We have a customer that runs several hundred machine tools in its own plants and pays for every repair. They want an AC servo motor for the feed axes, with a holding brake, an absolute encoder and a pinion on its shaft. It's 2 kW at 2,000 rpm, so 9.55 N m all day in a 40 °C shop, and 28.6 N m for acceleration. We'd make about 3,000 a year. Some axes hang: with the power off the slide puts 8 N m on the shaft, and I want half as much again in hand, even with a glazed brake. After a power cut it must know its position over 20,000 turns, to a millionth of a turn, with no battery to change. Fitters must be able to replace encoder, brake or pinion without disturbing the winding.

The pockets exist: 176 mm square, open on one side for the plugs, 280 mm deep behind the mounting face. The pilot is 114.3 h7, with four M12 on a 200 mm circle. The shaft end is 35 h6, 79 mm long and plain, as some machines take a coupling, with an M8 centre thread. The gear it drives is module 2, 9 mm wide, centred 90 mm in front of the mounting face; the pinion needs 18 teeth. The cabinets stay too: 210 V between lines, 32 A at peak, 24 V DC for the brake, 5 V and an RS-485 pair for the encoder. The motor's rating is 133 V. Their plugs are MIL types, shell sizes 18, 12S and 10. Oil and coolant splash the flange, so IP55. One fitter lifts it: 25 kg at most.

We're a motor works with our own machine shop; castings and mouldings come from outside. Tooling may cost €300,000 in all, and assembly has four people. Aim for €650 to make.

# The design

The pinion sets the mechanical loads. Its pitch radius is 18 mm, so peak torque gives 28.6 / 0.018 = 1,589 N along the teeth, and 1,690 N in all at a 20° pressure angle, 90 mm in front of the flange. The brake must hold 12 N m at its lowest friction. I drive the pinion directly. A smaller motor with a reducer would also fit, but it adds backlash, and gears that the operator has to replace.

**Torque in a square pocket**

I choose a stator bore of 100 mm and a stack of 33 mm. Rated torque then asks for an air-gap shear of 9.55 / (2π × 0.05² × 0.033) = 18 kPa, which a closed motor can carry. At the same shear a 75 mm bore would need 59 mm of stack. The motor would then end about 280 mm behind the flange, with nothing in hand.

The usual body is a stack pressed into a casing. Even at the full 176 mm, a 5 mm wall would leave 9 mm of iron behind the slots, where the bare stack has 11.9, and it would cost one more bored casting. So the stack is the outer wall, clamped between cast brackets. Four M6 x 120 screws run from the flange through it into the rear bracket, and sleeves round two of them locate the three pieces.

The winding has twelve teeth with one coil each. A distributed winding would need longer end turns and more handwork than four people can give 3,000 motors. Needle winding works through a 4 mm slot mouth. Each coil has 47 turns of 1.32 mm wire, four in series per phase. I estimate 175 V and 29 A at peak torque. Voltage rises with the turns and current falls, so the drive's 210 V and 32 A allow roughly 43 to 56 turns. I take the rated 133 V as what the magnets induce, so √3 × 133 × 8.91 = 2,050 W crosses the air gap, which covers the output and about 50 W of iron loss and friction. A hot phase has about 0.44 Ω, so the copper loses 3 × 8.91² × 0.44 = 105 W.

The rotor has eight poles. With twelve slots its cogging repeats every 15°, so I split the magnets into two rows and turn one by 7.5°, which cancels the main part. A 0.3 mm glass band holds them and leaves a gap of 0.7 mm.

**Bearings in hot aluminium**

The bearing centres are 175 mm apart, at 21 and 196 mm behind the flange. At peak the front one carries 1,690 × 286 / 175 = 2,760 N and the rear one 1,070 N. A 6208 in front, rated near 30 kN, would last about 10,000 hours even if the peak never stopped. It is locked both ways; a 6206 behind slides against a wave spring as the shaft warms. Aluminium would grow away from the bearings, so both sit in pressed-in steel sleeves that are bored to size in place. The 35 mm shaft end bends at 35 MPa where it meets its front step, or 140 with a notch factor of 4; C45 endures about 250.

**A pinion smaller than its shaft**

Eighteen teeth of module 2 have a root diameter of 31 mm, so they can't sit over a 35 mm shaft. The gear is centred 11 mm beyond the shaft's end, so the pinion stands out in front, in one piece with a hub that reaches back over the shaft. With no keyway allowed, two pairs of taper rings grip it. Peak torque needs 28.6 / 0.0175 = 1,630 N of friction; at 0.12 that is 14 kN of radial force, and six M5 screws pull about 36 kN along the cones. Root stress is 1,589 / (9 × 2 × 0.31) = 285 MPa, so the piece is 42CrMo4, toughened, with induction-hardened teeth. Notch and reversing load have still to enter that sum.

**A brake that holds when glazed**

Six springs of 134 N press an armature on a lined disc with a mean radius of 42 mm. Two faces hold 2 × 0.3 × 804 × 0.042 = 20 N m, and 13.5 at a friction of 0.2. A 24 V coil pulls the armature back over 0.2 mm. Lining, armature and spacers each hold 0.02 mm, so the gap needs no adjustment. The plates are laser cut, which needs no tooling. The brake sits between winding and rear bearing, and the shaft carries its disc on a splined, keyed hub.

**Counting turns without a battery**

A 28-tooth gear on the encoder's shaft drives gears of 27, 29 and 31 teeth, each with a magnet over an angle sensor. The four numbers share no factor, so the pattern repeats only after 27 × 29 × 31 = 24,273 turns. The closest positions to tell apart are 11.6° on the largest gear, and its backlash is about 1°. A glass disc of 256 lines, read by light, gives the fine angle; a magnet alone would not reach a millionth of a turn. An Oldham disc couples the encoder, with slots 0.06 mm narrower than the tangs, so it has no backlash.

**Making it, and taking it apart**

The four large housings are A356 from gravity dies. Their solid lugs, 18 mm thick at the flange, would be porous from a pressure die, and the dies cost less. Iron is out: the castings weigh about 3.9 kg in aluminium and would gain 6.5, which uses up the slack under 25 kg. The encoder housing, its lid and the two connector boxes have thin walls and are pressure die cast. Progressive dies pay for themselves on 198,000 sheets a year of each kind. Bearings, seals, magnets, connectors, taper rings and screws are bought.

The phase leads run from the power box through the brake housing and a grommet in the rear bracket. Brake leads and thermistor leads plug in at that bracket, through sockets of two and three poles, so they can't be swapped.

The rotor goes into the front bracket first, and the wound stator is lowered over it on a guide. Rear bracket, brake, rear bearing, brake housing, cover and encoder follow, and the pinion goes on last. For repair, the encoder comes off after four lid screws, two plugs and four M4 screws; the new one has its zero stored against the magnets. The pinion needs only its six screws slackened. For the brake, encoder, cover and housing come off and the rear bearing is pulled; three screws then free it from behind, while the front screws still clamp the stack.

**Against the brief**

- Rated torque, 9.55 N m at 2,000 rpm and 40 °C: to be tested, after a heat balance with the machine's wall for 177 W, brake coil included. The sides have only about 0.15 m², so much of the heat must leave through the machine's flange.
- Peak torque within 210 V and 32 A: 175 V and 29 A estimated, to be tested.
- Holding 12 N m: 13.5 at a friction of 0.2, which leaves 11% for spring tolerance and wear, so stronger springs must be worked out with the coil. Whether a glazed lining keeps 0.2, and whether a hot coil releases the brake, is to be tested.
- 20,000 turns without a battery: met, 24,273. A millionth of a turn: 22 bits resolve it, but 1 µm of runout at the track's 10.7 mm radius is 15 millionths. Accuracy needs an error map or a second reading head, and is to be tested.
- Pocket: met, 174 mm square of 176, and 254.5 mm deep of 280.
- Flange, shaft end and plugs: met, 114.3 h7, four holes on 200 mm, 35 h6 to 79 mm with M8, shells 18, 12S and 10.
- 5 V and RS-485: wired, but the board's circuit isn't in the model yet, and the drive's protocol must be asked.
- Gear: missed as drawn. Module, teeth and place fit, but the front face of the pinion's hub is flush with the gear's side and would rub on it, so it must be set back a little, and the tooth gaps milled longer.
- Mass: met by estimate, 20 kg against 25.
- IP55: to be tested. The lip seal's open side faces the coolant, and O-rings and gaskets close most joints, but the stack relies on varnish and paint between its sheets, and on sealant at its two ends.
- Repair without disturbing the winding: met. A brake change does mean unsoldering the power receptacle and pulling a bearing, and the pinion comes off too, so that the new bearing can be pressed on with the bare shaft end on an anvil.
- €650 and €300,000: not costed. Quotes, and a timed build for the four people, are needed first. The missing casing, gravity dies, laser-cut plates and machine winding serve them.

Two more points stay open. The braked shaft has 0.45° of play, from 0.12 mm in the spline and 0.2 mm at the spacers, or 0.14 mm at the pinion, which the customer must accept. And the brackets and brake housing have under 1° of outside draft, to stay nearly flush with the flange; that is little for a gravity die, so the foundry must agree.

design.py (build123d, millimetres) builds the pieces and their assembly, and ends with product, the parts list, where each made piece names the folder of its shop programs. Its other words: bodies: what moves as one, the first standing still; joins: how the copies of a body hold; joints: a tree, each at 0 in the pose drawn; after: joints that move first; flexible: thin and springy; stops: copies that meet at the end of a range; couples: gears, screws, belts and cables; springs: their two ends; cables: drawn only; order: each copy with the way it comes from, and how far; show: about six seconds of the product at work; in_place: wound, tied or threaded where it sits; yearly: how many are made in a year; spec: the ratings, loads, sizes and flows of such a product; drives: what moves each axis; tolerances: datums, sizes and fits that matter, by piece. Part 1 of 3:

FILE: design.py
"""AC servo motor, 2 kW at 2000 rpm, with holding brake, absolute encoder and a clamped pinion.

Every piece is drawn with the motor's axis as Z, the output toward +Z and the connectors toward +X.
"""

import math
from functools import cache, partial

from build123d import *


def polar(radius, angle):
    return radius * math.cos(math.radians(angle)), radius * math.sin(math.radians(angle))


def circle_of(pcd, first, count):
    return [polar(pcd / 2, first + k * 360 / count) for k in range(count)]


def square_of(pitch, x=0, y=0):
    return [(x + i * pitch / 2, y + j * pitch / 2) for i, j in ((1, 1), (-1, 1), (-1, -1), (1, -1))]


def turned(point, angle):
    (x, y), (c, s) = point, polar(1, angle)
    return x * c - y * s, x * s + y * c


# ---- Shop standards
STOCK, DIE_STOCK = 1.2, 0.6  # on the machined faces of gravity and of pressure die castings
LEAD_IN, SEAM_BREAK, ROOT_R = 0.5, 0.2, 1.5
EDGE_BREAK = 0.4  # on the cut edges of flange and rear cover that a hand meets
PITCH = {3: 0.5, 4: 0.7, 5: 0.8, 6: 1.0, 8: 1.25}
CLEAR = {3: 3.4, 4: 4.5, 5: 5.5, 6: 6.6}
GASKET_T, GASKET_GAP = 1, 0.8  # nitrile of 50 Shore as cut, and as squeezed
DOWEL_D, DOWEL_L, DOWEL_TIGHT, DOWEL_FREE = 3, 10, 2.97, 3.03  # the pin, and the reamers for its pressed and its sliding end

# ---- Body: stations along the axis, from the flange face
STACK_FRONT, STACK_REAR, WEB_FACE, COVER_FACE, COVER_BACK = -72, -105, -143, -203, -214
FLAT, LOBE, ROUND = 87, 53.8, 87.6  # half across flats, half a flat's width, radius in the corner recesses
LOBE_R, RECESS_R = 3.5, 2
STACK_INSET, WEB_INSET = 1.1, 0.65  # what the dies' draft takes off a side
FRONT_DRAFT, REAR_DRAFT, HOUSING_DRAFT, COVER_DRAFT = 0.87, 0.68, 0.62, 2
CORE_DRAFT, CORE_LOBE_R = 2, 4.5  # inside the gravity die castings
TIE_PCD, TIE_ANGLE = 182, 30
TIES = circle_of(TIE_PCD, TIE_ANGLE, 4)
LOBES = TIES + circle_of(TIE_PCD, -TIE_ANGLE, 4)
TIE_D, TIE_PROUD = 10, 5  # the front screws pass through the stack; sleeves round two opposite ones dowel the brackets to it
TIE_DOWELS, TIE_SEAT = TIES[::2], TIE_PROUD + 0.5
FRONT_THREAD, REAR_THREAD = 23.5, 13.5  # in the rear bracket, for the front and the rear screws
TIE_BORE_D, TIE_BORE_DEPTH = 11, 7

# ---- Front bracket: standard servo flange, 114.3 h7 pilot and four M12 on a 200 circle
FLANGE_T, FLANGE_CORNER_D, FLANGE_EDGE_R = 18, 230, 3  # the corners are turned with the pilot, and hold the bracket true for its bearing seat
PILOT_D, PILOT_H = 114.28, 3
MOUNT_D, MOUNTS = 14.5, circle_of(200, 45, 4)
SEAL_D, SEAL_W = 65, 10  # its open spring side faces out, against the machine's oil and coolant
FRONT_PLATE, FRONT_WALL, FRONT_HUB_D, FRONT_RIB = 5.5, 4, 95, 3.5
FRONT_BEARING = (40, 80, 18)  # 6208
FRONT_SEAT = -12  # the bearing's front face
FRONT_SLEEVE_D, FRONT_PRESS, REAR_PRESS, SLEEVE_PLAY = 85, 0.1, 0.08, 0.01  # steel sleeves carry both bearings; they stay tight 90 K above the room, and their bores are sized last, once they are pressed in
HUB_FACE = FRONT_SEAT - FRONT_BEARING[2]
HUB_END = HUB_FACE + 0.15  # short of the outer ring, so that the plate clamps it
PLATE_SIDE, PLATE_T, PLATE_BORE = 100, 4.76, 70
PLATE_SCREWS, PLATE_THREAD = circle_of(116, 45, 4), 13  # outside the rotor, so that a driver passes it
SEAL_FLOOR = PILOT_H - SEAL_W
FRONT_LENGTH = -STACK_FRONT
FLANGE_CUT = [(118, 0), (PILOT_D / 2, 0), (PILOT_D / 2, PILOT_H - LEAD_IN), (PILOT_D / 2 - LEAD_IN, PILOT_H), (30, PILOT_H)]
SEAL_CUT = [(SEAL_D / 2 + 1, PILOT_H), (SEAL_D / 2, PILOT_H - 1), (SEAL_D / 2, SEAL_FLOOR), (27, SEAL_FLOOR)]
CORNER_CUT = [(FLANGE_CORNER_D / 2, 0), (FLANGE_CORNER_D / 2, -FLANGE_T - 1)]
FRONT_SEAT_CUT = [(FRONT_SLEEVE_D / 2 + LEAD_IN, HUB_END), (FRONT_SLEEVE_D / 2, HUB_END + 1), (FRONT_SLEEVE_D / 2, FRONT_SEAT), (34, FRONT_SEAT)]

# ---- Rear bracket, brake housing and rear cover
REAR_LENGTH, HOUSING_LENGTH, COVER_T = STACK_REAR - WEB_FACE, WEB_FACE - COVER_FACE, COVER_FACE - COVER_BACK
SPIGOT_D, SPIGOT_BORE, SPIGOT_H, SPIGOT_PLAY = 164, 156, 6, 0.08  # H7/f7
ORING_BORE, ORING_CORD, ORING_GROOVE_D, ORING_GROOVE_W, ORING_AT = 160, 2, 160.9, 2.65, 2.6
WEB_T, WEB_BOSS, WEB_BORE, REAR_ROOM_D, WEB_RIBS = 5, 6, 96, 162, (38, 90, 150, 210, 270)
POWER_WAY, EARTH_AT = (polar(70, -20), 12), polar(70, -42)
LEAD_R, BRAKE_WAY, SENSOR_WAY = 70.5, (0, 2), (25, 3)  # two sockets in the web, each an angle and its poles, so that neither plug fits the other
POLE_PITCH, LEAD_SOCKET_T, LEAD_SOCKET_FRONT, LEAD_SOCKET_REAR, LEAD_PLUG_L = 3, 7, 6, 11, 5
CLOCK_PIN = polar(88, -24)
EAR_R, EAR_LENGTH, EAR_T, EAR_NOTCH = 9, 43, 5.5, (64, 43.5)
COVER_PCD, COVER_THREAD = 179, 12
EARS = circle_of(COVER_PCD, -36, 2)
SUNK_SCREWS, SUNK_D, SUNK_DEPTH = circle_of(COVER_PCD, 60, 2), 9.5, 5.5
SUNK_MOUTH = SUNK_D + 0.6 + 2 * EDGE_BREAK  # the pockets are cast with draft, and chamfered
COVER_WALL, COVER_HUB_D, REAR_SLEEVE_D, ENCODER_PILOT = 5, 76, 66, 40
REAR_BEARING, REAR_SEAT, WAVE_GAP = (30, 62, 16), -188, 2  # 6206 and its front face
COVER_HUB = REAR_SEAT - COVER_FACE
COVER_FLOOR = COVER_HUB - REAR_BEARING[2] - WAVE_GAP
CHANNEL_START, CHANNEL_ANGLE, CHANNEL_L, CHANNEL_W, CHANNEL_DEPTH = (26, 7), 17.5, 53, 8, 4.2  # for the signal cable
SENSOR_HOLE_D, SENSOR_HOLE_AT = 5.5, (24, -0.8)  # passes the board's plug; along and across the channel

# ---- Connectors: MIL-DTL-5015 box receptacles (flange, hole pitch, flange thickness, thread, its length, back, its length)
POWER_SHELL = (35, 27, 3.2, 28.6, 17, 26.5, 10)  # size 18
BRAKE_SHELL = (27.8, 20.6, 2.3, 19.05, 17.5, 16, 8)  # size 12S
SIGNAL_SHELL = (23.8, 18.3, 1.6, 15, 11, 14.3, 8.3)  # MIL-DTL-26482 size 10; its bayonet is a plain band
CUP_L = 5
POWER_PAD, POWER_Y, POWER_FRONT = 85.3, -25, -146.5
BOX_L, BOX_W, BOX_H, BOX_WALL, BOX_FRONT_WALL, BOX_POST, BOX_BEVEL = 50, 35.6, 43, 2.5, 4, 10.5, 13  # length and walls
BOX_AXIS, BOX_BORE, BOX_FOOT = 25.5, 27.5, 4.5
BOX_BORE_DEPTH = BOX_POST + 2  # the bore runs right through the posts
BOX_LIP = 2  # round the gasket: it seats bare on the housing, limits the squeeze and earths the box
BOX_SCREWS, BOX_SCREW_THREAD = [(-BOX_L / 2, 13), (-BOX_L / 2, -13)], 8
WINDOW_AT, WINDOW_L, WINDOW_W = -26, 24, 13
PEDESTAL_PAD, PEDESTAL_Y, PEDESTAL_Z, PEDESTAL_W, PEDESTAL_H, PEDESTAL_BORE = 85.4, 8.5, -124, 30, 22, 17
PEDESTAL_ORING, PEDESTAL_GROOVE = (19, 1.5), (18.7, 22.9, 1.15)  # at both ends, which seat metal on metal; bore and cord; inside, outside and depth
SIGNAL_AT, SIGNAL_W, SIGNAL_START, SIGNAL_END, SIGNAL_H, SIGNAL_WALL = (115.5, 24.5), 26, 62, 128.5, 18, 2.5
SIGNAL_BORE = 15.5
SIGNAL_SCREWS = square_of(SIGNAL_SHELL[1], *SIGNAL_AT)
TOE_START, TOE_Y, TOE_T, TOE_SCREW, TOE_THREAD = 43.2, (1.5, 26), 4, (56, 6), 6.5  # closes the cable channel
LABEL, LABEL_Z = (64, 30, 0.46), -42

# ---- Stator: 12 teeth, 47 turns of 1.32 mm wire on each, four in series a phase, in star
STACK_L, SHEET_T = STACK_FRONT - STACK_REAR, 0.5
SHEETS = round(STACK_L / SHEET_T)
STACK_MID = (STACK_FRONT + STACK_REAR) / 2
SLOTS, STATOR_BORE, TOOTH_W, SLOT_MOUTH, SLOT_TOP, SLOT_BOTTOM, SLOT_R = 12, 100, 16, 4, 53, 74, 2
HALF_PITCH = 180 / SLOTS
LINER_T, LINER_CUFF, WEDGE_T, WEDGE_L = 0.25, 2.5, 1, 44
BLADE_T, BLADE_L, BLADE_ROOT_R = 1.4, 42, 0.6
LINER_L = STACK_L + 2 * LINER_CUFF
INSULATOR_BORE, INSULATOR_D, CROWN_H, GUARD_T, GUARD_H, FENCE_AT, FENCE_H = 101.2, 154, 1.5, 2.2, 10, 72, 13  # a guard and a fence hold each coil's end on its crown
COIL_IN, COIL_OUT, NEEDLE_LANE = 54, 71.5, 3.6  # a winding needle of 3 runs down the middle of each slot; beside it there is room for 58 turns
EYE_W, EYE_L, EYE_R = TOOTH_W + 2 * LINER_T, LINER_L + 2 * CROWN_H, CROWN_H + LINER_T

# ---- Rotor: 8 poles in two skewed rows
POLES, SKEW, CORE_D, CORE_BORE = 8, 7.5, 88, 45.14
MAGNET_T, MAGNET_EDGE, MAGNET_ARC, MAGNET_L = 5, 2, 41.6, 16.4
RIB_W, RIB_H, CORE_HOLE_D, CORE_HOLE_PCD, BAND_T = 2, 0.8, 10, 68, 0.3
BALANCE_D, BALANCE_BORE, BALANCE_T, BALANCE_PRESS = 88, 45, 6, 0.08
KEY_W, KEY_H, KEY_DEPTH, CORE_KEY_L, HUB_KEY_L = 8, 7, 4, 28, 18  # DIN 6885

# ---- Brake: springs of 800 N in all hold 20 N m at a friction of 0.3, and 13 at 0.2; 24 V releases it
BRAKE_D, BRAKE_L, BRAKE_BORE, BRAKE_PCD, BRAKE_PILOT_H, BRAKE_PILOT_PLAY = 124, 24, 64, 111, 3, 0.12
WINDING_ID, WINDING_OD, WINDING_DEPTH = 76, 98, 18
BRAKE_MOUNTS, BRAKE_POSTS, BRAKE_SPRINGS = circle_of(BRAKE_PCD, 60, 3), circle_of(BRAKE_PCD, 0, 3), circle_of(BRAKE_PCD, 30, 6)
BRAKE_THREAD, BRAKE_SUNK = 14, 9
BRAKE_LEAD_W, BRAKE_LEAD_H, BRAKE_LEAD_ANGLE = 4.8, 5, 15  # the coil's leads leave by a notch in the outer pole
AIR_GAP, ARMATURE_T, LINING_T, BACK_PLATE_T = 0.2, 6, 7, 4.5  # the lining is faced on both sides once it is moulded on its disc; lining, armature and spacers hold 0.02 each
DISC_D, DISC_T, DISC_HOLE_D, DISC_HOLES = 93, 3.04, 6, circle_of(80, 0, 8)  # the lining is keyed through these holes
LINING_ID, LINING_OD, SPACER_D, SPACER_PLAY = 68, 98, 9, 0.2
SPRING_D, SPRING_WIRE, SPRING_COILS, SPRING_FITTED, SPRING_FREE, SPRING_POCKET = 8, 1.5, 7, 16, 21, 8.5
SPLINE_MODULE, SPLINE_TEETH, SPLINE_PLAY, HUB_BORE, HUB_L, HUB_FRONT = 2, 28, 0.12, 35, 19, -165
ARMATURE_FACE = WEB_FACE - BRAKE_L - AIR_GAP
BACK_PLATE_FACE = ARMATURE_FACE - ARMATURE_T - LINING_T
DISC_MID = BACK_PLATE_FACE + LINING_T / 2
SPACER_L = WEB_FACE - BRAKE_L - BACK_PLATE_FACE

# ---- Shaft
OUTPUT_D, OUTPUT_L, END_THREAD = 34.99, 79, 16  # 35 h6, the standard shaft end of this flange
JOURNAL_PRESS = 0.004
SHOULDER_D, MIDDLE_D, HUB_SEAT_D, TAIL_D = 50, 41, 34.97, 16
FRONT_CLIP, REAR_CLIP = (37.5, 1.75, 4.4), (33, 1.5, 3.9)  # DIN 471: groove, thickness, width
TANG_W, TANG_H, TANG_LEAD, SHAFT_END, CENTRE_D = 5, 4, 0.6, -212, 3.2  # with the lead-in of the slots, a tang finds its way from 9 degrees off
JOURNAL_R, CORE_SEAT_R, REAR_JOURNAL_R = (FRONT_BEARING[0] + JOURNAL_PRESS) / 2, (BALANCE_BORE + BALANCE_PRESS) / 2, (REAR_BEARING[0] + JOURNAL_PRESS) / 2
CORE_SHOULDER, CORE_END, JOURNAL_END = STACK_FRONT + BALANCE_T, STACK_REAR - BALANCE_T - 2, REAR_SEAT - REAR_BEARING[2] - 1
SHAFT_FRONT = [(OUTPUT_D / 2 - 1, OUTPUT_L), (OUTPUT_D / 2, OUTPUT_L - 1), (OUTPUT_D / 2, PILOT_H + 1), (OUTPUT_D / 2 + 1, PILOT_H), (JOURNAL_R - 0.5, PILOT_H),
               (JOURNAL_R, PILOT_H - 1.5), (JOURNAL_R, HUB_FACE), (SHOULDER_D / 2 - LEAD_IN, HUB_FACE), (SHOULDER_D / 2, HUB_FACE - LEAD_IN)]
SHAFT_REAR = [(TAIL_D / 2 - LEAD_IN, SHAFT_END), (TAIL_D / 2, SHAFT_END + LEAD_IN), (TAIL_D / 2, JOURNAL_END), (REAR_JOURNAL_R - LEAD_IN, JOURNAL_END), (REAR_JOURNAL_R, JOURNAL_END + 1),
              (REAR_JOURNAL_R, REAR_SEAT), (HUB_SEAT_D / 2 - LEAD_IN, REAR_SEAT), (HUB_SEAT_D / 2, REAR_SEAT + LEAD_IN), (HUB_SEAT_D / 2, HUB_FRONT), (MIDDLE_D / 2 - LEAD_IN, HUB_FRONT),
              (MIDDLE_D / 2, HUB_FRONT + LEAD_IN), (MIDDLE_D / 2, CORE_END), (CORE_SEAT_R - LEAD_IN, CORE_END), (CORE_SEAT_R, CORE_END + 1.5), (CORE_SEAT_R, CORE_SHOULDER),
              (SHOULDER_D / 2 - LEAD_IN, CORE_SHOULDER), (SHOULDER_D / 2, CORE_SHOULDER + LEAD_IN)]
CLIP_GROOVES = [(FRONT_CLIP[0], FRONT_SEAT, FRONT_SEAT + FRONT_CLIP[1] + 0.1), (REAR_CLIP[0], HUB_FRONT - HUB_L - REAR_CLIP[1] - 0.1, HUB_FRONT - HUB_L)]
KEYWAYS = [(STACK_MID, CORE_KEY_L, CORE_SEAT_R - KEY_DEPTH), (HUB_FRONT - HUB_L / 2, HUB_KEY_L, HUB_SEAT_D / 2 - KEY_DEPTH)]  # middle, length, floor

# ---- Encoder
ENCODER_FACE, ENCODER_L = COVER_BACK - GASKET_GAP, 33.4
WAIST, WAIST_FLAT, RIM_GROW, BASE_GROW = 39.5, 23, 2.5, 3  # half across flats, half a flat's width
ENCODER_ROWS = [(-4.7, BASE_GROW - 0.15), (-10.9, 0), (-23.4, 0), (-28.5, RIM_GROW)]  # where the outline turns
ENCODER_WALL, DECK_T, ENCODER_HUB_D, ENCODER_SPIGOT_H = 2.3, 4, 23, 4
ENCODER_LAND_R = 38.8  # seats metal on metal inside the gasket, and limits its squeeze
ENCODER_SCREWS, ENCODER_THREAD = circle_of(72, 45, 4), 9
LID_T, FIN_H, FIN_W, FIN_PITCH, LID_LIP_D, LID_THREAD = 2.2, 3.3, 2.3, 4, 74, 6
LID_SCREWS = [turned((-36.5, 20), 90 * k) for k in range(4)]
SMALL_BEARING, SMALL_SEAT, BOND_GAP = (8, 16, 5), -6.5, 0.025  # a pair of 688, bonded under preload
COUPLING_ROOM, FUNNEL_D, FUNNEL_L = 17, 20, 1.2  # the funnel centres the Oldham disc before the tang meets it
SMALL_FLOOR = SMALL_SEAT - 2 * SMALL_BEARING[2]
GEAR_MODULE, GEAR_W, GEAR_FACE, DRIVER_TEETH, GEAR_HUB_D, GEAR_HUB_H = 0.7, 4, -19, 28, 9.5, 2.5
COUNTERS = {27: 90, 31: 180, 29: 270}  # teeth: bearing from the axis; 27 x 29 x 31 tells 24273 turns apart
AXLES = {teeth: polar(GEAR_MODULE * (teeth + DRIVER_TEETH) / 2, angle) for teeth, angle in COUNTERS.items()}
GEAR_BEARING, AXLE_COLLAR_D, AXLE_COLLAR, AXLE_DEPTH, AXLE_PRESS, GEAR_SEAT_D = (3, 7, 3), 4.2, 0.7, 6, 0.02, 7.8  # a 683 in each counter gear
AXLE_POST = GEAR_FACE + AXLE_COLLAR
PILL_D, PILL_H, PILL_SEAT = 6, 2.5, 6.1
CODE_DISC, CODE_R, READ_GAP = (11.6, 26, 1), 10.7, 2.4  # the shaft's angle is read by light, to 22 bits; the track's radius, and from the disc to the board
CODE_HUB_FACE, CODE_HUB_BORE, CODE_HUB_D, CODE_HUB_T, CODE_HUB_L = GEAR_FACE - GEAR_W - 0.5, 6, 24, 1.4, 3
BOARD_FACE = CODE_HUB_FACE - CODE_HUB_T - CODE_DISC[2] - READ_GAP
BOARD_D, BOARD_T, BOARD_POSTS, BOARD_THREAD = 64, 1.6, circle_of(56, 45, 4), 8
NOTCH_X, NOTCH_Y, NOTCH_R = 15, 13, 3  # the leads pass the board here
SOCKET_X, SIGNAL_Y, SENSOR_Y = 11.5, 8, -3  # side-entry sockets on the side of the lid
OLDHAM_D, OLDHAM_BORE, OLDHAM_L, OLDHAM_PLAY = 16, 8.5, 11, 0.5
OLDHAM_SLOT = TANG_W - 0.06  # milled under the tangs, so that the feedback has no backlash when the disc is warm; the slots hold 0.02 and the tangs 0.01
OLDHAM_FACE = SHAFT_END + TANG_H - OLDHAM_PLAY
SPINDLE_TIP = OLDHAM_FACE - OLDHAM_L + TANG_H - OLDHAM_PLAY
SPINDLE_COLLAR = ENCODER_FACE + SMALL_SEAT - SPINDLE_TIP
SPINDLE_SHOULDER = ENCODER_FACE + CODE_HUB_FACE - SPINDLE_TIP
SPINDLE_END, SPINDLE_END_R = SPINDLE_SHOULDER - CODE_HUB_L, (CODE_HUB_BORE - BOND_GAP) / 2
SPINDLE_R, SPINDLE_STEP = (SMALL_BEARING[0] - BOND_GAP) / 2, SPINDLE_COLLAR - 2 * SMALL_BEARING[2] + 0.5
SPINDLE = [(SPINDLE_END_R - 0.3, SPINDLE_END), (SPINDLE_END_R, SPINDLE_END + 0.3), (SPINDLE_END_R, SPINDLE_SHOULDER), (GEAR_SEAT_D / 2 - 0.2, SPINDLE_SHOULDER),
           (GEAR_SEAT_D / 2, SPINDLE_SHOULDER + 0.4), (GEAR_SEAT_D / 2, SPINDLE_STEP - 0.5), (SPINDLE_R, SPINDLE_STEP), (SPINDLE_R, SPINDLE_COLLAR),
           (5, SPINDLE_COLLAR), (5, SPINDLE_COLLAR + 0.5), (7.2, SPINDLE_COLLAR + 0.5), (7.5, SPINDLE_COLLAR + 0.8), (7.5, 0)]

# ---- Pinion and its clamp
CLAMP_D, CLAMP_FACE, CLAMP_T, CLAMP_GAP, CLAMP_SCREWS = 61.5, 39.7, 11, 0.8, circle_of(52, 0, 6)  # the gap as tightened; it is 1.5 before
PINION_HUB_FACE = CLAMP_FACE + CLAMP_T + CLAMP_GAP
PINION_FLANGE_T, BARREL_D, BARREL_L, BARREL_NOSE_D, BARREL_NOSE_L = 12, 50, 34, 45.5, 6
RELIEF_D, RELIEF_W, BARREL_GROOVES, BARREL_GROOVE_W = 46.6, 4.15, (20, 23.5), 1.1
TAPER_OD, TAPER_L, TAPER_W, TAPER_TIP, TAPER_HEEL, NOSE_L = 40, 7, 6, 0.5, 2.3, 4.5
PINION_BORE = 35.02  # 35 H7
TAPER_GRIP = 0.04  # how far the screws wedge the rings into shaft and hub, on the diameter
TAPER_SET = TAPER_L - 0.35  # a pair's length once its play is closed and it grips
TAPER_FLOOR = NOSE_L - CLAMP_GAP + 2 * TAPER_SET
PINION_MODULE, PINION_TEETH, PINION_W, PINION_BACKLASH = 2, 18, 9, 0.1
PINION_R, PINION_HUB_L = PINION_MODULE * (PINION_TEETH + 2) / 2, BARREL_L + PINION_W
CLAMP_RING = [(TAPER_OD / 2 - 0.4, CLAMP_T + NOSE_L), (TAPER_OD / 2 - 0.1, CLAMP_T + NOSE_L - 0.3), (TAPER_OD / 2 - 0.1, CLAMP_T), (CLAMP_D / 2 - SEAM_BREAK, CLAMP_T),
              (CLAMP_D / 2, CLAMP_T - SEAM_BREAK), (CLAMP_D / 2, LEAD_IN), (CLAMP_D / 2 - LEAD_IN, 0)]
CLAMP_BORE = 35.2
PINION_HUB = [(PINION_R - LEAD_IN, PINION_HUB_L), (PINION_R, PINION_HUB_L - LEAD_IN), (PINION_R, BARREL_L), (BARREL_NOSE_D / 2, BARREL_L), (BARREL_D / 2, BARREL_L - BARREL_NOSE_L),
              (BARREL_D / 2, PINION_FLANGE_T), (CLAMP_D / 2 - 1, PINION_FLANGE_T), (CLAMP_D / 2, PINION_FLANGE_T - 1), (CLAMP_D / 2, SEAM_BREAK), (CLAMP_D / 2 - SEAM_BREAK, 0)]
PINION_HUB_VENT = 10
PINION_HUB_BORE = [(TAPER_OD / 2 + LEAD_IN, 0), (TAPER_OD / 2, LEAD_IN), (TAPER_OD / 2, TAPER_FLOOR), (PINION_BORE / 2 + 0.3, TAPER_FLOOR), (PINION_BORE / 2, TAPER_FLOOR + 0.3),
                   (PINION_BORE / 2, OUTPUT_L - PINION_HUB_FACE), (PINION_HUB_VENT / 2, OUTPUT_L - PINION_HUB_FACE)]


# ======== Sketches and cutters that several pieces share

def section(points):
    """A closed (radius, z) outline, to revolve."""
    with BuildSketch(Plane.XZ) as sketch:
        Polygon(*points, align=None)
    return sketch.sketch


def beyond(contour, z):
    """All that lies between a turned contour and the plane at z."""
    return section([*contour, (contour[-1][0], z), (contour[0][0], z)])


def within(contour):
    """All that lies between a turned contour and the axis."""
    return section([*contour, (0, contour[-1][1]), (0, contour[0][1])])


def ring_section(bore, outside, z0, z1, inner=0, outer=0):
    """A ring's section, with chamfers on its bore and on its outside."""
    a, b = bore / 2, outside / 2
    corners = [(a, z0 + inner), (a + inner, z0), (b - outer, z0), (b, z0 + outer), (b, z1 - outer), (b - outer, z1), (a + inner, z1), (a, z1 - inner)]
    return section(list(dict.fromkeys(corners)))


def prism(sketch, z0, z1, draft=0, blend=0):
    """From z0 to z1, narrowing by the draft angle, with the far end's edges rounded."""
    with BuildPart() as solid:
        extrude(sketch, amount=abs(z1 - z0), taper=draft)
        if blend:
            fillet(solid.faces().sort_by(Axis.Z)[-1].edges(), blend)
    return Pos(0, 0, z0) * (solid.part if z1 > z0 else solid.part.mirror(Plane.XY))


def disc(d, at=(0, 0)):
    with BuildSketch() as sketch:
        with Locations(at):
            Circle(d / 2)
    return sketch.sketch


def pad(x0, x1, y0, y1, radius):
    with BuildSketch() as sketch:
        with Locations(((x0 + x1) / 2, (y0 + y1) / 2)):
            RectangleRounded(x1 - x0, y1 - y0, radius)
    return sketch.sketch


def bar(a, b, width):
    """A round-ended strip between two centres."""
    with BuildSketch() as sketch:
        SlotCenterPoint(((a[0] + b[0]) / 2, (a[1] + b[1]) / 2), b, width)
    return sketch.sketch


def drill_point(d):
    return d / 2 / math.tan(math.radians(59))


def drilled(d, depth):
    """A blind hole going down from the origin, with the drill's point."""
    with BuildPart() as hole:
        revolve(section([(0, 0), (d / 2, 0), (d / 2, -depth), (0, -depth - drill_point(d))]))
    return hole.part


def tap_drill(size, depth):
    return round(size - PITCH[size], 1), depth + 2.5 * PITCH[size]


def tapped(size, depth):
    """A blind thread going down from the origin, and the tap drill's hole beyond it."""
    with BuildPart() as hole:
        add(drilled(*tap_drill(size, depth)))
        Cylinder(size / 2, depth, align=(Align.CENTER, Align.CENTER, Align.MAX))
    return hole.part


def on_top(points, z):
    return [Pos(x, y, z) for x, y in points]


def on_underside(points, z):
    return [Pos(x, y, z) * Rot(180, 0, 0) for x, y in points]


def on_side(points, x):
    """Places (y, z) on the connector side."""
    return [Pos(x, y, z) * Rot(0, 90, 0) for y, z in points]


def in_channel(along, across=0):
    x, y = turned((along, across), CHANNEL_ANGLE)
    return CHANNEL_START[0] + x, CHANNEL_START[1] + y


@cache
def body_outline(inset, boss=0):
    """The body's section: a cross on a round. Inside, a boss cuts each arm short at its tie screw."""
    flat, lobe, radius = FLAT - inset, LOBE - inset, ROUND - inset
    short = lobe - TIES[0][1] + boss if boss else 0
    with BuildSketch() as sketch:
        Circle(radius)
        Rectangle(2 * flat, 2 * flat, mode=Mode.INTERSECT)
        with PolarLocations(0, 4):
            with Locations((0, -lobe)):
                Rectangle(flat, 2 * lobe - short, align=Align.MIN)
        fillet([v for v in sketch.vertices() if Vector(v).length > radius + 1], CORE_LOBE_R if boss else LOBE_R)
        fillet([v for v in sketch.vertices() if abs(Vector(v).length - radius) < 0.01], RECESS_R)
    return sketch.sketch


def is_corner(sketch, vertex):
    ways = [e % t for e in sketch.edges() for t in (0, 1) if (e @ t - Vector(vertex)).length < 1e-4]
    return abs(ways[0].dot(ways[1])) < 0.99


def ear_outline(centre):
    return bar(centre, (centre[0] * 0.8, centre[1]), 2 * EAR_R)


@cache
def octagon(grow, radius=1.5):
    """The encoder's section, grown from its waist."""
    half, flat = WAIST + grow, WAIST_FLAT + grow * math.tan(math.radians(22.5))
    with BuildSketch() as sketch:
        Polygon(*[turned((half, side * flat), 90 * k) for k in range(4) for side in (-1, 1)], align=None)
        fillet(sketch.vertices(), radius)
    return sketch.sketch


def half_tooth(module, teeth, backlash, radius):
    """Half the angle that an involute tooth of 20 degrees takes at a radius."""
    pitch = module * teeth / 2
    base = pitch * math.cos(math.radians(20))
    involute = lambda r: math.tan(math.acos(base / r)) - math.acos(base / r)
    return math.degrees((math.pi * module / 2 - backlash) / 2 / pitch + involute(pitch) - involute(max(radius, base)))


@cache
def gear_outline(module, teeth, backlash, addendum=1.0, dedendum=1.25):
    """Involute teeth of 20 degrees, one of them on +X."""
    pitch = module * teeth / 2
    base, tip, root = pitch * math.cos(math.radians(20)), pitch + addendum * module, pitch - dedendum * module
    half = partial(half_tooth, module, teeth, backlash)
    low = max(base, root + 0.4 * module)
    foot = half(low) + math.degrees(0.25 * module / root)
    with BuildSketch() as sketch:
        with BuildLine():
            for k in range(teeth):
                middle = 360 * k / teeth
                for side in (-1, 1):
                    on_flank = lambda r: polar(r, middle + side * half(r))
                    flank = ThreePointArc(on_flank(low), on_flank((low + tip) / 2), on_flank(tip))
                    TangentArc(flank @ 0, polar(root, middle + side * foot), tangent=-(flank % 0))
                ThreePointArc(polar(tip, middle - half(tip)), polar(tip, middle), polar(tip, middle + half(tip)))
                Line(polar(root, middle + foot), polar(root, middle + 360 / teeth - foot))
        make_face()
    return sketch.sketch


def rim_of(part, z):
    """The outer edge of the largest face that lies at z."""
    return part.faces().filter_by(Plane.XY).filter_by_position(Axis.Z, z - 0.01, z + 0.01).sort_by(SortBy.AREA)[-1].outer_wire()


def spigot_cut(z, way):
    """The turned contour of a joint face at z and of the spigot that stands on it."""
    r = (SPIGOT_D - SPIGOT_PLAY) / 2
    return [(r, z), (r, z + way * (SPIGOT_H - LEAD_IN)), (r - LEAD_IN, z + way * SPIGOT_H), (SPIGOT_BORE / 2 - 2, z + way * SPIGOT_H)]


def oring_groove(z, way):
    return sorted(z + way * ORING_AT + side * ORING_GROOVE_W / 2 for side in (-1, 1))


# ======== Housings

@cache
def cast_front_bracket():
    end = -FRONT_LENGTH - STOCK
    with BuildSketch() as flange:
        Rectangle(2 * FLAT, 2 * FLAT)
    with BuildPart() as room:
        add(prism(body_outline(STACK_INSET + FRONT_WALL, 8), end - 1, -FRONT_PLATE, CORE_DRAFT))
        add(prism(disc(FRONT_HUB_D + 2), -FRONT_PLATE, HUB_FACE - STOCK, 2.3), mode=Mode.SUBTRACT)
        with PolarLocations(0, 8):
            add(prism(pad(40, 90, -FRONT_RIB / 2 - 0.5, FRONT_RIB / 2 + 0.5, 1.5), -FRONT_PLATE, HUB_FACE + 5, 2), mode=Mode.SUBTRACT)
        for point in PLATE_SCREWS:
            add(prism(disc(12, point), -FRONT_PLATE, HUB_FACE - STOCK, 2), mode=Mode.SUBTRACT)
        fillet(room.edges().group_by(Axis.Z)[-1], ROOT_R)
    with BuildPart() as casting:
        add(prism(body_outline(-0.02), STOCK, end, FRONT_DRAFT))
        add(prism(disc(FLANGE_CORNER_D + 3 * STOCK), STOCK, -FLANGE_T, CORE_DRAFT, FLANGE_EDGE_R))
        fillet([e for e in casting.edges() if abs(e.center().Z + FLANGE_T) < 0.01 and e.center().length < 108], RECESS_R)
        add(prism(flange.sketch, STOCK, end, FRONT_DRAFT), mode=Mode.INTERSECT)
        add(prism(disc(PILOT_D + 3 * STOCK), STOCK, PILOT_H + STOCK, 3))
        add(room.part, mode=Mode.SUBTRACT)
        seal, seat = SEAL_D / 2 - STOCK, FRONT_SLEEVE_D / 2 - STOCK
        revolve(within([(seal, PILOT_H + STOCK), (seal - 0.5, SEAL_FLOOR + STOCK), (28.2, SEAL_FLOOR + STOCK), (28, FRONT_SEAT + 2.5), (35.8, FRONT_SEAT + 2.5),
                        (36, FRONT_SEAT - STOCK), (seat - 0.6, FRONT_SEAT - STOCK), (seat, HUB_FACE - STOCK)]), mode=Mode.SUBTRACT)
        for point in MOUNTS:
            add(prism(disc(MOUNT_D - 2, point), STOCK, -FLANGE_T - 3, 2), mode=Mode.SUBTRACT)
    return casting.part


def make_front_bracket():
    with BuildPart() as bracket:
        add(cast_front_bracket())
        revolve(beyond(FLANGE_CUT, 10), mode=Mode.SUBTRACT)
        revolve(section([*CORNER_CUT, *[(r + 5, z) for r, z in CORNER_CUT[::-1]]]), mode=Mode.SUBTRACT)
        revolve(beyond(SEAL_CUT, 10), mode=Mode.SUBTRACT)
        revolve(beyond([(105, STACK_FRONT), (68, STACK_FRONT), (68, HUB_END), *FRONT_SEAT_CUT], -80), mode=Mode.SUBTRACT)
        chamfer(rim_of(bracket.part, 0).edges(), EDGE_BREAK)
        with Locations(*on_top(MOUNTS, 0)):
            CounterSinkHole(MOUNT_D / 2, MOUNT_D / 2 + LEAD_IN, FLANGE_T + 3, 90)
        with Locations(*on_top(TIES, 0)):
            CounterBoreHole(CLEAR[6] / 2, TIE_BORE_D / 2, TIE_BORE_DEPTH, FRONT_LENGTH)
            CounterSinkHole(TIE_BORE_D / 2, TIE_BORE_D / 2 + EDGE_BREAK, TIE_BORE_DEPTH, 90)
        with Locations(*on_underside(TIE_DOWELS, STACK_FRONT)):
            CounterSinkHole(TIE_D / 2, TIE_D / 2 + LEAD_IN, TIE_SEAT, 90)
        with Locations(*on_underside(PLATE_SCREWS, HUB_END)):
            add(tapped(5, PLATE_THREAD), mode=Mode.SUBTRACT)
    return bracket.part


WEB_CUT = [(SPIGOT_BORE / 2, -REAR_LENGTH - SPIGOT_H), (SPIGOT_BORE / 2, -REAR_LENGTH), (WEB_BORE / 2 + LEAD_IN, -REAR_LENGTH), (WEB_BORE / 2, -REAR_LENGTH + LEAD_IN), (WEB_BORE / 2, -REAR_LENGTH + WEB_T + 1)]
PEDESTAL_AT = (PEDESTAL_Y, PEDESTAL_Z - STACK_REAR)
PEDESTAL_SCREWS, PEDESTAL_WAY, PEDESTAL_THREAD = square_of(BRAKE_SHELL[1], *PEDESTAL_AT), 12, 6.5


def lead_socket_outline(poles, grow=0):
    return pad(-LEAD_SOCKET_T / 2 - grow, LEAD_SOCKET_T / 2 + grow, -(poles + 1) * POLE_PITCH / 2 - grow, (poles + 1) * POLE_PITCH / 2 + grow, 1.5)


def web_windows():
    """For the two lead sockets"""
    face = -REAR_LENGTH - STOCK
    return [Rot(0, 0, angle) * Pos(LEAD_R, 0) * prism(lead_socket_outline(poles, 0.35), face, -REAR_LENGTH + WEB_T, CORE_DRAFT) for angle, poles in (BRAKE_WAY, SENSOR_WAY)]


@cache
def cast_rear_bracket():
    face, web = -REAR_LENGTH - STOCK, -REAR_LENGTH + WEB_T
    with BuildPart() as room:
        add(prism(disc(REAR_ROOM_D), STOCK, web, CORE_DRAFT))
        for angle in WEB_RIBS:
            add(prism(pad(54, 82, -2, 2, 1), web, web + 3, 5), rotation=(0, 0, angle), mode=Mode.SUBTRACT)
        add(prism(disc(10, EARTH_AT), web, web + 3, 5), mode=Mode.SUBTRACT)
        for point in BRAKE_MOUNTS:
            add(prism(disc(11, point), web, web + WEB_BOSS, 4), mode=Mode.SUBTRACT)
        fillet(room.edges().group_by(Axis.Z)[0], ROOT_R)
        for y, _ in PEDESTAL_SCREWS[:2]:  # these ribs keep the pedestal's threads blind, and stop short of the end insulator
            add(prism(pad(75, 90, y - 4.2, y + 4.2, 3), web, -LINER_CUFF - 1.5, CORE_DRAFT), mode=Mode.SUBTRACT)
    with BuildPart() as casting:
        add(prism(body_outline(WEB_INSET), face, STOCK, REAR_DRAFT))
        add(room.part, mode=Mode.SUBTRACT)
        revolve(section([(SPIGOT_BORE / 2 - STOCK - 0.3, face), (SPIGOT_D / 2 + STOCK + 0.3, face), (SPIGOT_D / 2 + STOCK, face - SPIGOT_H), (SPIGOT_BORE / 2 - STOCK, face - SPIGOT_H)]))
        for d, point in ((WEB_BORE - 2 * STOCK, (0, 0)), (POWER_WAY[1] - 2 * STOCK, POWER_WAY[0])):
            add(prism(disc(d, point), face, web, 4), mode=Mode.SUBTRACT)
        add(web_windows(), mode=Mode.SUBTRACT)
    return casting.part


def make_rear_bracket():
    with BuildPart() as bracket:
        add(cast_rear_bracket())
        revolve(beyond([(105, 0), (70, 0)], 5), mode=Mode.SUBTRACT)
        revolve(beyond([(105, -REAR_LENGTH), *spigot_cut(-REAR_LENGTH, -1)], -50), mode=Mode.SUBTRACT)
        revolve(within(WEB_CUT), mode=Mode.SUBTRACT)
        revolve(ring_section(ORING_GROOVE_D, SPIGOT_D + 2, *oring_groove(-REAR_LENGTH, -1)), mode=Mode.SUBTRACT)
        with Locations(*on_top(TIE_DOWELS, 0)):
            CounterSinkHole(TIE_D / 2, TIE_D / 2 + LEAD_IN, TIE_SEAT, 90)
        with Locations(*on_top(TIES, 0)):
            add(tapped(6, FRONT_THREAD), mode=Mode.SUBTRACT)
        with Locations(*on_underside(TIES, -REAR_LENGTH)):
            add(tapped(6, REAR_THREAD), mode=Mode.SUBTRACT)
        with Locations(*on_underside(BRAKE_MOUNTS, -REAR_LENGTH)):
            Hole(5 / 2, WEB_T + WEB_BOSS)
        with Locations(*on_underside([POWER_WAY[0]], -REAR_LENGTH)):
            Hole(POWER_WAY[1] / 2, WEB_T)
        with Locations(*on_underside([EARTH_AT], -REAR_LENGTH)):
            Hole(4 / 2, WEB_T + 4)
        with Locations(*on_underside([CLOCK_PIN], -REAR_LENGTH)):
            add(drilled(DOWEL_TIGHT, DOWEL_L / 2 + 1), mode=Mode.SUBTRACT)
        with BuildSketch(Plane.YZ.offset(PEDESTAL_PAD)):
            with Locations(PEDESTAL_AT):
                RectangleRounded(PEDESTAL_W + 3, PEDESTAL_W + 3, 5)
        extrude(amount=3, mode=Mode.SUBTRACT)
        with Locations(*on_side(PEDESTAL_SCREWS, PEDESTAL_PAD)):
            add(tapped(3, PEDESTAL_THREAD), mode=Mode.SUBTRACT)
        with Locations(*on_side([PEDESTAL_AT], PEDESTAL_PAD)):
            Hole(PEDESTAL_WAY / 2, 9)
    return bracket.part


HOUSING_SEAT = SPIGOT_H + 1
BOX_AT = (POWER_Y, POWER_FRONT - WEB_FACE)
BOX_HOLES = [(BOX_AT[0] - y, BOX_AT[1] + x) for x, y in BOX_SCREWS]
BOX_SEAT_AT, BOX_SEAT = (BOX_AT[0], BOX_AT[1] - (BOX_L + BOX_LIP) / 2), (BOX_W + 2 * BOX_LIP + 3, BOX_L + BOX_LIP + 3, 5)


def register_cut(z, way):
    """The turned contour of the bore that takes a spigot, from the face at z."""
    return [(SPIGOT_D / 2 + 0.6, z), (SPIGOT_D / 2, z + way * 1.2), (SPIGOT_D / 2, z + way * HOUSING_SEAT), (SPIGOT_D / 2 - 2, z + way * HOUSING_SEAT)]


@cache
def cast_brake_housing():
    face = -HOUSING_LENGTH - STOCK
    with BuildPart() as casting:
        add(prism(body_outline(0), face, STOCK, HOUSING_DRAFT))
        add([prism(ear_outline(point), face, -HOUSING_LENGTH + EAR_LENGTH, 1, 2.5) for point in EARS])
        fillet([e for e in casting.edges(Select.NEW) if e.center().Z > face + STOCK], RECESS_R)
        bore = SPIGOT_D / 2 - STOCK
        revolve(within([(bore, STOCK), (bore - (HOUSING_LENGTH / 2 + STOCK) * math.tan(math.radians(CORE_DRAFT)), -HOUSING_LENGTH / 2), (bore, face)]), mode=Mode.SUBTRACT)
        y, z = BOX_HOLES[1]
        for end in (z + 6, z - 6):  # a boss on the parting keeps the box's second thread blind
            add(prism(disc(12, (79, y)), -HOUSING_LENGTH / 2, end, 3))
    return casting.part


def make_brake_housing():
    with BuildPart() as housing:
        add(cast_brake_housing())
        revolve(beyond([(105, 0), *register_cut(0, -1)], 5), mode=Mode.SUBTRACT)
        revolve(beyond([(105, -HOUSING_LENGTH), *register_cut(-HOUSING_LENGTH, 1)], -70), mode=Mode.SUBTRACT)
        with Locations(*on_underside(TIES, -HOUSING_LENGTH)):
            CounterBoreHole(CLEAR[6] / 2, TIE_BORE_D / 2, TIE_BORE_DEPTH, HOUSING_LENGTH)
        with Locations(*on_underside(EARS + SUNK_SCREWS, -HOUSING_LENGTH)):
            add(tapped(5, COVER_THREAD), mode=Mode.SUBTRACT)
        with Locations(*on_top([CLOCK_PIN], 0), *on_underside([CLOCK_PIN], -HOUSING_LENGTH)):
            add(drilled(DOWEL_FREE, DOWEL_L / 2 + 1), mode=Mode.SUBTRACT)
        with BuildSketch(Plane.YZ.offset(POWER_PAD)):
            with Locations(BOX_SEAT_AT):
                RectangleRounded(*BOX_SEAT)
        extrude(amount=3, mode=Mode.SUBTRACT)
        with BuildSketch(Plane.YZ.offset(POWER_PAD)):
            with Locations((BOX_AT[0], BOX_AT[1] + WINDOW_AT)):
                SlotOverall(WINDOW_L, WINDOW_W, rotation=90)
        extrude(amount=-14, mode=Mode.SUBTRACT)
        with Locations(*on_side(BOX_HOLES, POWER_PAD)):
            add(tapped(4, BOX_SCREW_THREAD), mode=Mode.SUBTRACT)
    return housing.part


COVER_SEAT_CUT = [(REAR_SLEEVE_D / 2 + LEAD_IN, COVER_HUB), (REAR_SLEEVE_D / 2, COVER_HUB - 1), (REAR_SLEEVE_D / 2, COVER_FLOOR), (ENCODER_PILOT / 2, COVER_FLOOR), (ENCODER_PILOT / 2, -COVER_T - STOCK - 0.5)]
COVER_PILOT_CUT = [(ENCODER_PILOT / 2 + LEAD_IN, -COVER_T), (ENCODER_PILOT / 2 - LEAD_IN, -COVER_T + 2 * LEAD_IN)]

@cache
def cast_rear_cover():
    back, floor = -COVER_T - STOCK, -COVER_T + COVER_WALL
    with BuildPart() as room:
        add(prism(disc(SPIGOT_BORE), SPIGOT_H + STOCK, floor, 3))
        add(prism(disc(COVER_HUB_D + 2), floor, COVER_HUB + STOCK, 2.5), mode=Mode.SUBTRACT)
        with PolarLocations(0, 4, 45):
            add(prism(pad(34, 79, -2.2, 2.2, 1), floor, 1, 4), mode=Mode.SUBTRACT)
        for point in ENCODER_SCREWS:
            add(prism(disc(11, point), floor, 4, 3), mode=Mode.SUBTRACT)
        add(prism(disc(10, TOE_SCREW), floor, floor + 5, 5), mode=Mode.SUBTRACT)
        add(prism(bar(in_channel(4), in_channel(CHANNEL_L + 4), CHANNEL_W + 7), floor, floor + 3, 10), mode=Mode.SUBTRACT)
        fillet(room.edges().group_by(Axis.Z)[0], ROOT_R)
    with BuildPart() as casting:
        add(prism(body_outline(0), STOCK, back, COVER_DRAFT))
        add(prism(signal_outline(0.4), STOCK, back, COVER_DRAFT))
        for k, point in enumerate(EARS):
            add(prism(ear_outline(point), STOCK, -EAR_T, COVER_DRAFT))
            add(prism(pad(EAR_NOTCH[0], 110, -90, -EAR_NOTCH[1], 8), back, -EAR_T, 3), rotation=(0, 0, 180 * k), mode=Mode.SUBTRACT)
        add(prism(disc(SPIGOT_D + 2.5 * STOCK), STOCK, SPIGOT_H + STOCK, 3))
        add(room.part, mode=Mode.SUBTRACT)
        add(prism(disc(COVER_HUB_D + 2), floor, COVER_HUB + STOCK, 2.5))
        seat = REAR_SLEEVE_D / 2 - STOCK
        revolve(within([(seat, COVER_HUB + STOCK), (seat - 0.7, COVER_FLOOR + STOCK)]), mode=Mode.SUBTRACT)
        revolve(within([(ENCODER_PILOT / 2 - STOCK - 0.3, COVER_FLOOR + STOCK), (ENCODER_PILOT / 2 - STOCK, back)]), mode=Mode.SUBTRACT)
        add(prism(bar(in_channel(0), in_channel(CHANNEL_L), CHANNEL_W + 0.2), back, -COVER_T + CHANNEL_DEPTH, 5), mode=Mode.SUBTRACT)
        add(prism(disc(SIGNAL_BORE + 1, SIGNAL_AT), back, STOCK, 2.5), mode=Mode.SUBTRACT)
        for point in SUNK_SCREWS:
            add(prism(disc(SUNK_D + 0.7, point), back, -COVER_T + SUNK_DEPTH, 3), mode=Mode.SUBTRACT)
    return casting.part


def tongue_rim(cover):
    """The edges of the joint face that stand out past the body, round the signal receptacle."""
    return rim_of(cover, 0).edges().filter_by_position(Axis.X, FLAT + 1, SIGNAL_END + 1)


def make_rear_cover():
    with BuildPart() as cover:
        add(cast_rear_cover())
        revolve(beyond([(136, 0), *spigot_cut(0, 1)], 10), mode=Mode.SUBTRACT)
        revolve(within([(42, COVER_HUB + 2), (42, COVER_HUB), *COVER_SEAT_CUT]), mode=Mode.SUBTRACT)
        revolve(beyond([(136, -COVER_T), *COVER_PILOT_CUT], -20), mode=Mode.SUBTRACT)
        revolve(ring_section(ORING_GROOVE_D, SPIGOT_D + 2, *oring_groove(0, 1)), mode=Mode.SUBTRACT)
        chamfer(rim_of(cover.part, -COVER_T).edges(), EDGE_BREAK)
        chamfer(tongue_rim(cover.part), EDGE_BREAK)
        with Locations(*on_underside(SUNK_SCREWS, -COVER_T)):
            CounterSinkHole(CLEAR[5] / 2, SUNK_MOUTH / 2, SUNK_DEPTH, 90)
        with Locations(*EARS, *SUNK_SCREWS):
            Hole(CLEAR[5] / 2)
        with Locations(*SIGNAL_SCREWS):
            Hole(CLEAR[3] / 2)
        with Locations(in_channel(*SENSOR_HOLE_AT)):
            Hole(SENSOR_HOLE_D / 2)
        with Locations(*on_underside(ENCODER_SCREWS, -COVER_T)):
            add(tapped(4, ENCODER_THREAD), mode=Mode.SUBTRACT)
        with Locations(*on_underside([TOE_SCREW], -COVER_T)):
            add(tapped(3, TOE_THREAD), mode=Mode.SUBTRACT)
        with Locations(CLOCK_PIN):
            add(drilled(DOWEL_TIGHT, DOWEL_L / 2 + 1), mode=Mode.SUBTRACT)
    return cover.part


FRONT_SLEEVE = (FRONT_BEARING[1] + SLEEVE_PLAY, FRONT_SLEEVE_D + FRONT_PRESS, FRONT_SEAT - HUB_END)  # bore, outside, length
REAR_SLEEVE = (REAR_BEARING[1] + SLEEVE_PLAY, REAR_SLEEVE_D + REAR_PRESS, COVER_HUB - COVER_FLOOR)


def make_front_sleeve():
    return make_ring(*FRONT_SLEEVE, LEAD_IN, LEAD_IN)


def make_rear_sleeve():
    return make_ring(*REAR_SLEEVE, LEAD_IN, LEAD_IN)



def slot_flank(u):
    """Half a slot's width at the distance u from the axis."""
    return u * math.tan(math.radians(HALF_PITCH)) - TOOTH_W / 2 / math.cos(math.radians(HALF_PITCH))


@cache
def slot_outline():
    side = [(STATOR_BORE / 2 - 2, SLOT_MOUTH / 2), (SLOT_TOP, SLOT_MOUTH / 2), (SLOT_TOP, slot_flank(SLOT_TOP)), (SLOT_BOTTOM, slot_flank(SLOT_BOTTOM))]
    with BuildSketch() as sketch:
        Polygon(*[(u, -v) for u, v in side], *side[::-1], align=None)
        fillet(sketch.vertices().group_by(Axis.X)[-1], SLOT_R)
        fillet([v for v in sketch.vertices() if v.X < SLOT_TOP + 0.1], 0.5)
    return sketch.sketch


def make_stator_lamination():
    with BuildPart() as sheet:
        with BuildSketch():
            add(body_outline(STACK_INSET))
            Circle(STATOR_BORE / 2, mode=Mode.SUBTRACT)
            with PolarLocations(0, SLOTS):
                add(slot_outline(), mode=Mode.SUBTRACT)
            with Locations(*TIES):
                Circle(TIE_D / 2, mode=Mode.SUBTRACT)
        extrude(amount=SHEET_T)
    return sheet.part


DOWEL_SLEEVE = (CLEAR[6], TIE_D - 0.03, STACK_L + 2 * TIE_PROUD)  # bore, outside, length


def make_dowel_sleeve():
    return make_ring(*DOWEL_SLEEVE, outer=LEAD_IN)


def make_end_insulator():
    """Lies on the stack's end and backs the liners' cuffs. Each tooth has a rounded crown to wind over, a guard toward the bore and a fence outside."""
    inner, lean, half = INSULATOR_BORE / 2, GUARD_H * math.tan(math.radians(1)), TOOTH_W / 2
    with BuildPart() as crown:
        with Locations((inner + 1, 0, 0)):
            Box(FENCE_AT - inner, TOOTH_W, LINER_CUFF + CROWN_H, align=(Align.MIN, Align.CENTER, Align.MIN))
        fillet(crown.edges().filter_by(Axis.X).group_by(Axis.Z)[-1], CROWN_H)
    with BuildPart() as insulator:
        with BuildSketch():
            Circle(INSULATOR_D / 2)
            Circle(inner, mode=Mode.SUBTRACT)
            with PolarLocations(0, SLOTS):
                add(slot_outline(), mode=Mode.SUBTRACT)
        extrude(amount=LINER_CUFF)
        with BuildPart(mode=Mode.PRIVATE) as guards:
            revolve(section([(inner, LINER_CUFF), (inner + GUARD_T, LINER_CUFF), (inner + GUARD_T - lean, GUARD_H), (inner + lean, GUARD_H)]))
            with PolarLocations(0, SLOTS):
                add(prism(pad(inner - 3, SLOT_TOP + 3, -SLOT_MOUTH / 2 - 0.7, SLOT_MOUTH / 2 + 0.7, 1), GUARD_H, LINER_CUFF, 1), mode=Mode.SUBTRACT)
        add(guards.part)
        with PolarLocations(0, SLOTS, HALF_PITCH):
            add(crown.part)
            add(prism(pad(FENCE_AT, FENCE_AT + GUARD_T, -half + CROWN_H + 0.3, half - CROWN_H - 0.3, 0.8), LINER_CUFF, FENCE_H, 1))
            add(prism(pad(COIL_IN + 1, COIL_OUT - 1, -half + 2.5, half - 2.5, 1.5), 0, CROWN_H, 3), mode=Mode.SUBTRACT)  # cored, for an even wall
    return insulator.part


LINER_TOP = SLOT_TOP + 0.4
WEDGE = [(side * (slot_flank(SLOT_TOP + z) - LINER_T - 0.05), z) for side, z in ((-1, 0), (1, 0), (1, WEDGE_T), (-1, WEDGE_T))]


def make_slot_liner():
    with BuildPart() as liner:
        with BuildSketch():
            with BuildLine() as back:
                FilletPolyline(*[(u, side * slot_flank(u)) for u, side in ((LINER_TOP, -1), (SLOT_BOTTOM, -1), (SLOT_BOTTOM, 1), (LINER_TOP, 1))], radius=SLOT_R)
                offset(back.wire(), LINER_T, side=Side.LEFT)
            make_face()
        extrude(amount=LINER_L / 2, both=True)
    return liner.part


def make_slot_wedge():
    """Closes the slot, and its blade stands between the two phases in it."""
    with BuildPart() as wedge:
        with BuildSketch(Plane.YZ):
            Polygon(*WEDGE, align=None)
        extrude(amount=WEDGE_L / 2, both=True)
        add(prism(pad(-BLADE_L / 2, BLADE_L / 2, -BLADE_T / 2, BLADE_T / 2, 0.5), WEDGE_T, SLOT_BOTTOM - SLOT_TOP - LINER_T - 0.15, 0.6))
        fillet(wedge.faces().filter_by(Plane.XY).sort_by(Axis.Z)[1].inner_wires()[0].edges(), BLADE_ROOT_R)
    return wedge.part


def coil_build(a):
    """How thick the winding is at the distance a along its tooth."""
    return a * math.tan(math.radians(HALF_PITCH)) - NEEDLE_LANE / 2 / math.cos(math.radians(HALF_PITCH)) - EYE_W / 2


def make_coil():
    with BuildPart() as coil:
        for a in (COIL_IN, COIL_OUT):
            with BuildSketch(Plane.YZ.offset(a)):
                RectangleRounded(EYE_W + 2 * coil_build(a), EYE_L + 2 * coil_build(a), coil_build(a) + EYE_R)
        loft()
        with BuildSketch(Plane.YZ):
            RectangleRounded(EYE_W, EYE_L, EYE_R)
        extrude(amount=SLOT_BOTTOM, mode=Mode.SUBTRACT)
    return coil.part


def make_thermistor():
    with BuildPart() as sensor:
        Box(3, 10, 2.5, align=(Align.CENTER, Align.CENTER, Align.MAX))
        fillet(sensor.edges().filter_by(Axis.Z), 1)
    return sensor.part



def tang_flats():
    """What is milled from a shaft that ends at the origin and lies below it."""
    side = [(TANG_W / 2 - TANG_LEAD, 0), (TANG_W / 2, -TANG_LEAD), (TANG_W / 2, -TANG_H), (TAIL_D, -TANG_H), (TAIL_D, 0)]
    with BuildPart() as flats:
        extrude(section(side), amount=TAIL_D, both=True)
        mirror(about=Plane.YZ)
    return flats.part


def make_shaft():
    with BuildPart() as shaft:
        revolve(within(SHAFT_FRONT + SHAFT_REAR[::-1]))
        for d, z0, z1 in CLIP_GROOVES:
            revolve(ring_section(d, SHOULDER_D, z0, z1), mode=Mode.SUBTRACT)
        for middle, length, floor in KEYWAYS:
            with BuildSketch(Plane.YZ.offset(floor)):
                with Locations((0, middle)):
                    SlotOverall(length, KEY_W, rotation=90)
            extrude(amount=KEY_H, mode=Mode.SUBTRACT)
        with Locations(Pos(0, 0, OUTPUT_L)):
            add(tapped(8, END_THREAD), mode=Mode.SUBTRACT)
        revolve(section([(0, OUTPUT_L), (5, OUTPUT_L), (0, OUTPUT_L - 5 * math.sqrt(3))]), mode=Mode.SUBTRACT)
        revolve(section([(0, SHAFT_END), (CENTRE_D / 2, SHAFT_END), (0, SHAFT_END + CENTRE_D / 2 * math.sqrt(3))]), mode=Mode.SUBTRACT)  # centre
        with Locations(*on_underside([(0, 0)], SHAFT_END)):
            add(tang_flats(), mode=Mode.SUBTRACT)
    return shaft.part


def make_key(length):
    with BuildPart() as key:
        with BuildSketch(Plane.YZ):
            SlotOverall(length, KEY_W, rotation=90)
        extrude(amount=KEY_H)
    return key.part


@cache
def rotor_outline():
    """Poles stand half the skew off the key, so that sheets turned over make the second row."""
    with BuildSketch() as sketch:
        Circle(CORE_D / 2)
        with PolarLocations(CORE_D / 2, POLES, SKEW / 2 + 180 / POLES):
            RectangleRounded(2 * RIB_H, RIB_W, 0.3)
        Circle(CORE_BORE / 2, mode=Mode.SUBTRACT)
        add(pad(0, KEYWAYS[0][2] + KEY_H + 0.4, -KEY_W / 2 - 0.02, KEY_W / 2 + 0.02, 0.3), mode=Mode.SUBTRACT)
        with PolarLocations(CORE_HOLE_PCD / 2, POLES, SKEW / 2):
            Circle(CORE_HOLE_D / 2, mode=Mode.SUBTRACT)
    return sketch.sketch


def make_rotor_lamination():
    with BuildPart() as sheet:
        extrude(rotor_outline(), amount=SHEET_T)
    return sheet.part


def make_rotor_magnet():
    r, edge = CORE_D / 2, CORE_D / 2 + MAGNET_EDGE
    with BuildPart() as magnet:
        with BuildSketch():
            with BuildLine():
                seat = ThreePointArc(polar(r, -MAGNET_ARC / 2), (r, 0), polar(r, MAGNET_ARC / 2))
                crown = ThreePointArc(polar(edge, -MAGNET_ARC / 2), (r + MAGNET_T, 0), polar(edge, MAGNET_ARC / 2))
                Line(seat @ 0, crown @ 0)
                Line(seat @ 1, crown @ 1)
            make_face()
        extrude(amount=MAGNET_L / 2, both=True)
    return magnet.part


def make_ring(bore, outside, length, inner=0, outer=0):
    with BuildPart() as ring:
        revolve(ring_section(bore, outside, 0, length, inner, outer))
    return ring.part


def make_balance_ring():
    return make_ring(BALANCE_BORE, BALANCE_D, BALANCE_T, LEAD_IN, LEAD_IN)


def make_bearing_plate():
    with BuildPart() as plate:
        with BuildSketch():
            RectangleRounded(PLATE_SIDE, PLATE_SIDE, 9)
            Circle(PLATE_BORE / 2, mode=Mode.SUBTRACT)
            with Locations(*PLATE_SCREWS):
                Circle(CLEAR[5] / 2, mode=Mode.SUBTRACT)
        extrude(amount=PLATE_T)
    return plate.part


def raceway(bore, outside, width, play):
    """Half the line between a bearing's rings, from a face to the bottom of the inner race."""
    land, depth = (bore + 0.32 * (outside - bore)) / 2 + play, 0.05 * (outside - bore)
    return [(land, 0.28 * width + play), (land - depth, 0.42 * width + play)]


def make_inner_ring(bore, outside, width):
    race, edge = raceway(bore, outside, width, 0), min(1, width / 16)
    half = [(bore / 2, edge), (bore / 2 + edge, 0), (race[0][0], 0), *race]
    with BuildPart() as ring:
        revolve(section(half + [(r, width - z) for r, z in half[::-1]]))
    return ring.part


def make_outer_ring(bore, outside, width):
    """With its row of balls as one ridge, and its two seals, which lie below the faces."""
    race, land, edge = raceway(bore, outside, width, 0.01), (outside - 0.24 * (outside - bore)) / 2, min(1, width / 16)
    half = [*race[::-1], (race[0][0], 0.4), (land, 0.4), (land, 0), (outside / 2 - edge, 0), (outside / 2, edge)]
    with BuildPart() as ring:
        revolve(section(half + [(r, width - z) for r, z in half[::-1]]))
    return ring.part


def make_circlip(groove, thickness, width):
    with BuildPart() as clip:
        with BuildSketch():
            with Locations((-width / 5, 0)):
                Circle(groove / 2 + 0.8 * width)
            add(pad(groove / 2 - 3, groove / 2 + 1.4 * width, -8, 8, 2))
            Circle(groove / 2, mode=Mode.SUBTRACT)
            with Locations((groove / 2, 0)):
                Rectangle(4 * width, 4, mode=Mode.SUBTRACT)
            with Locations((groove / 2 + 0.7 * width, 5), (groove / 2 + 0.7 * width, -5)):
                Circle(1.25, mode=Mode.SUBTRACT)
        extrude(amount=thickness)
    return clip.part
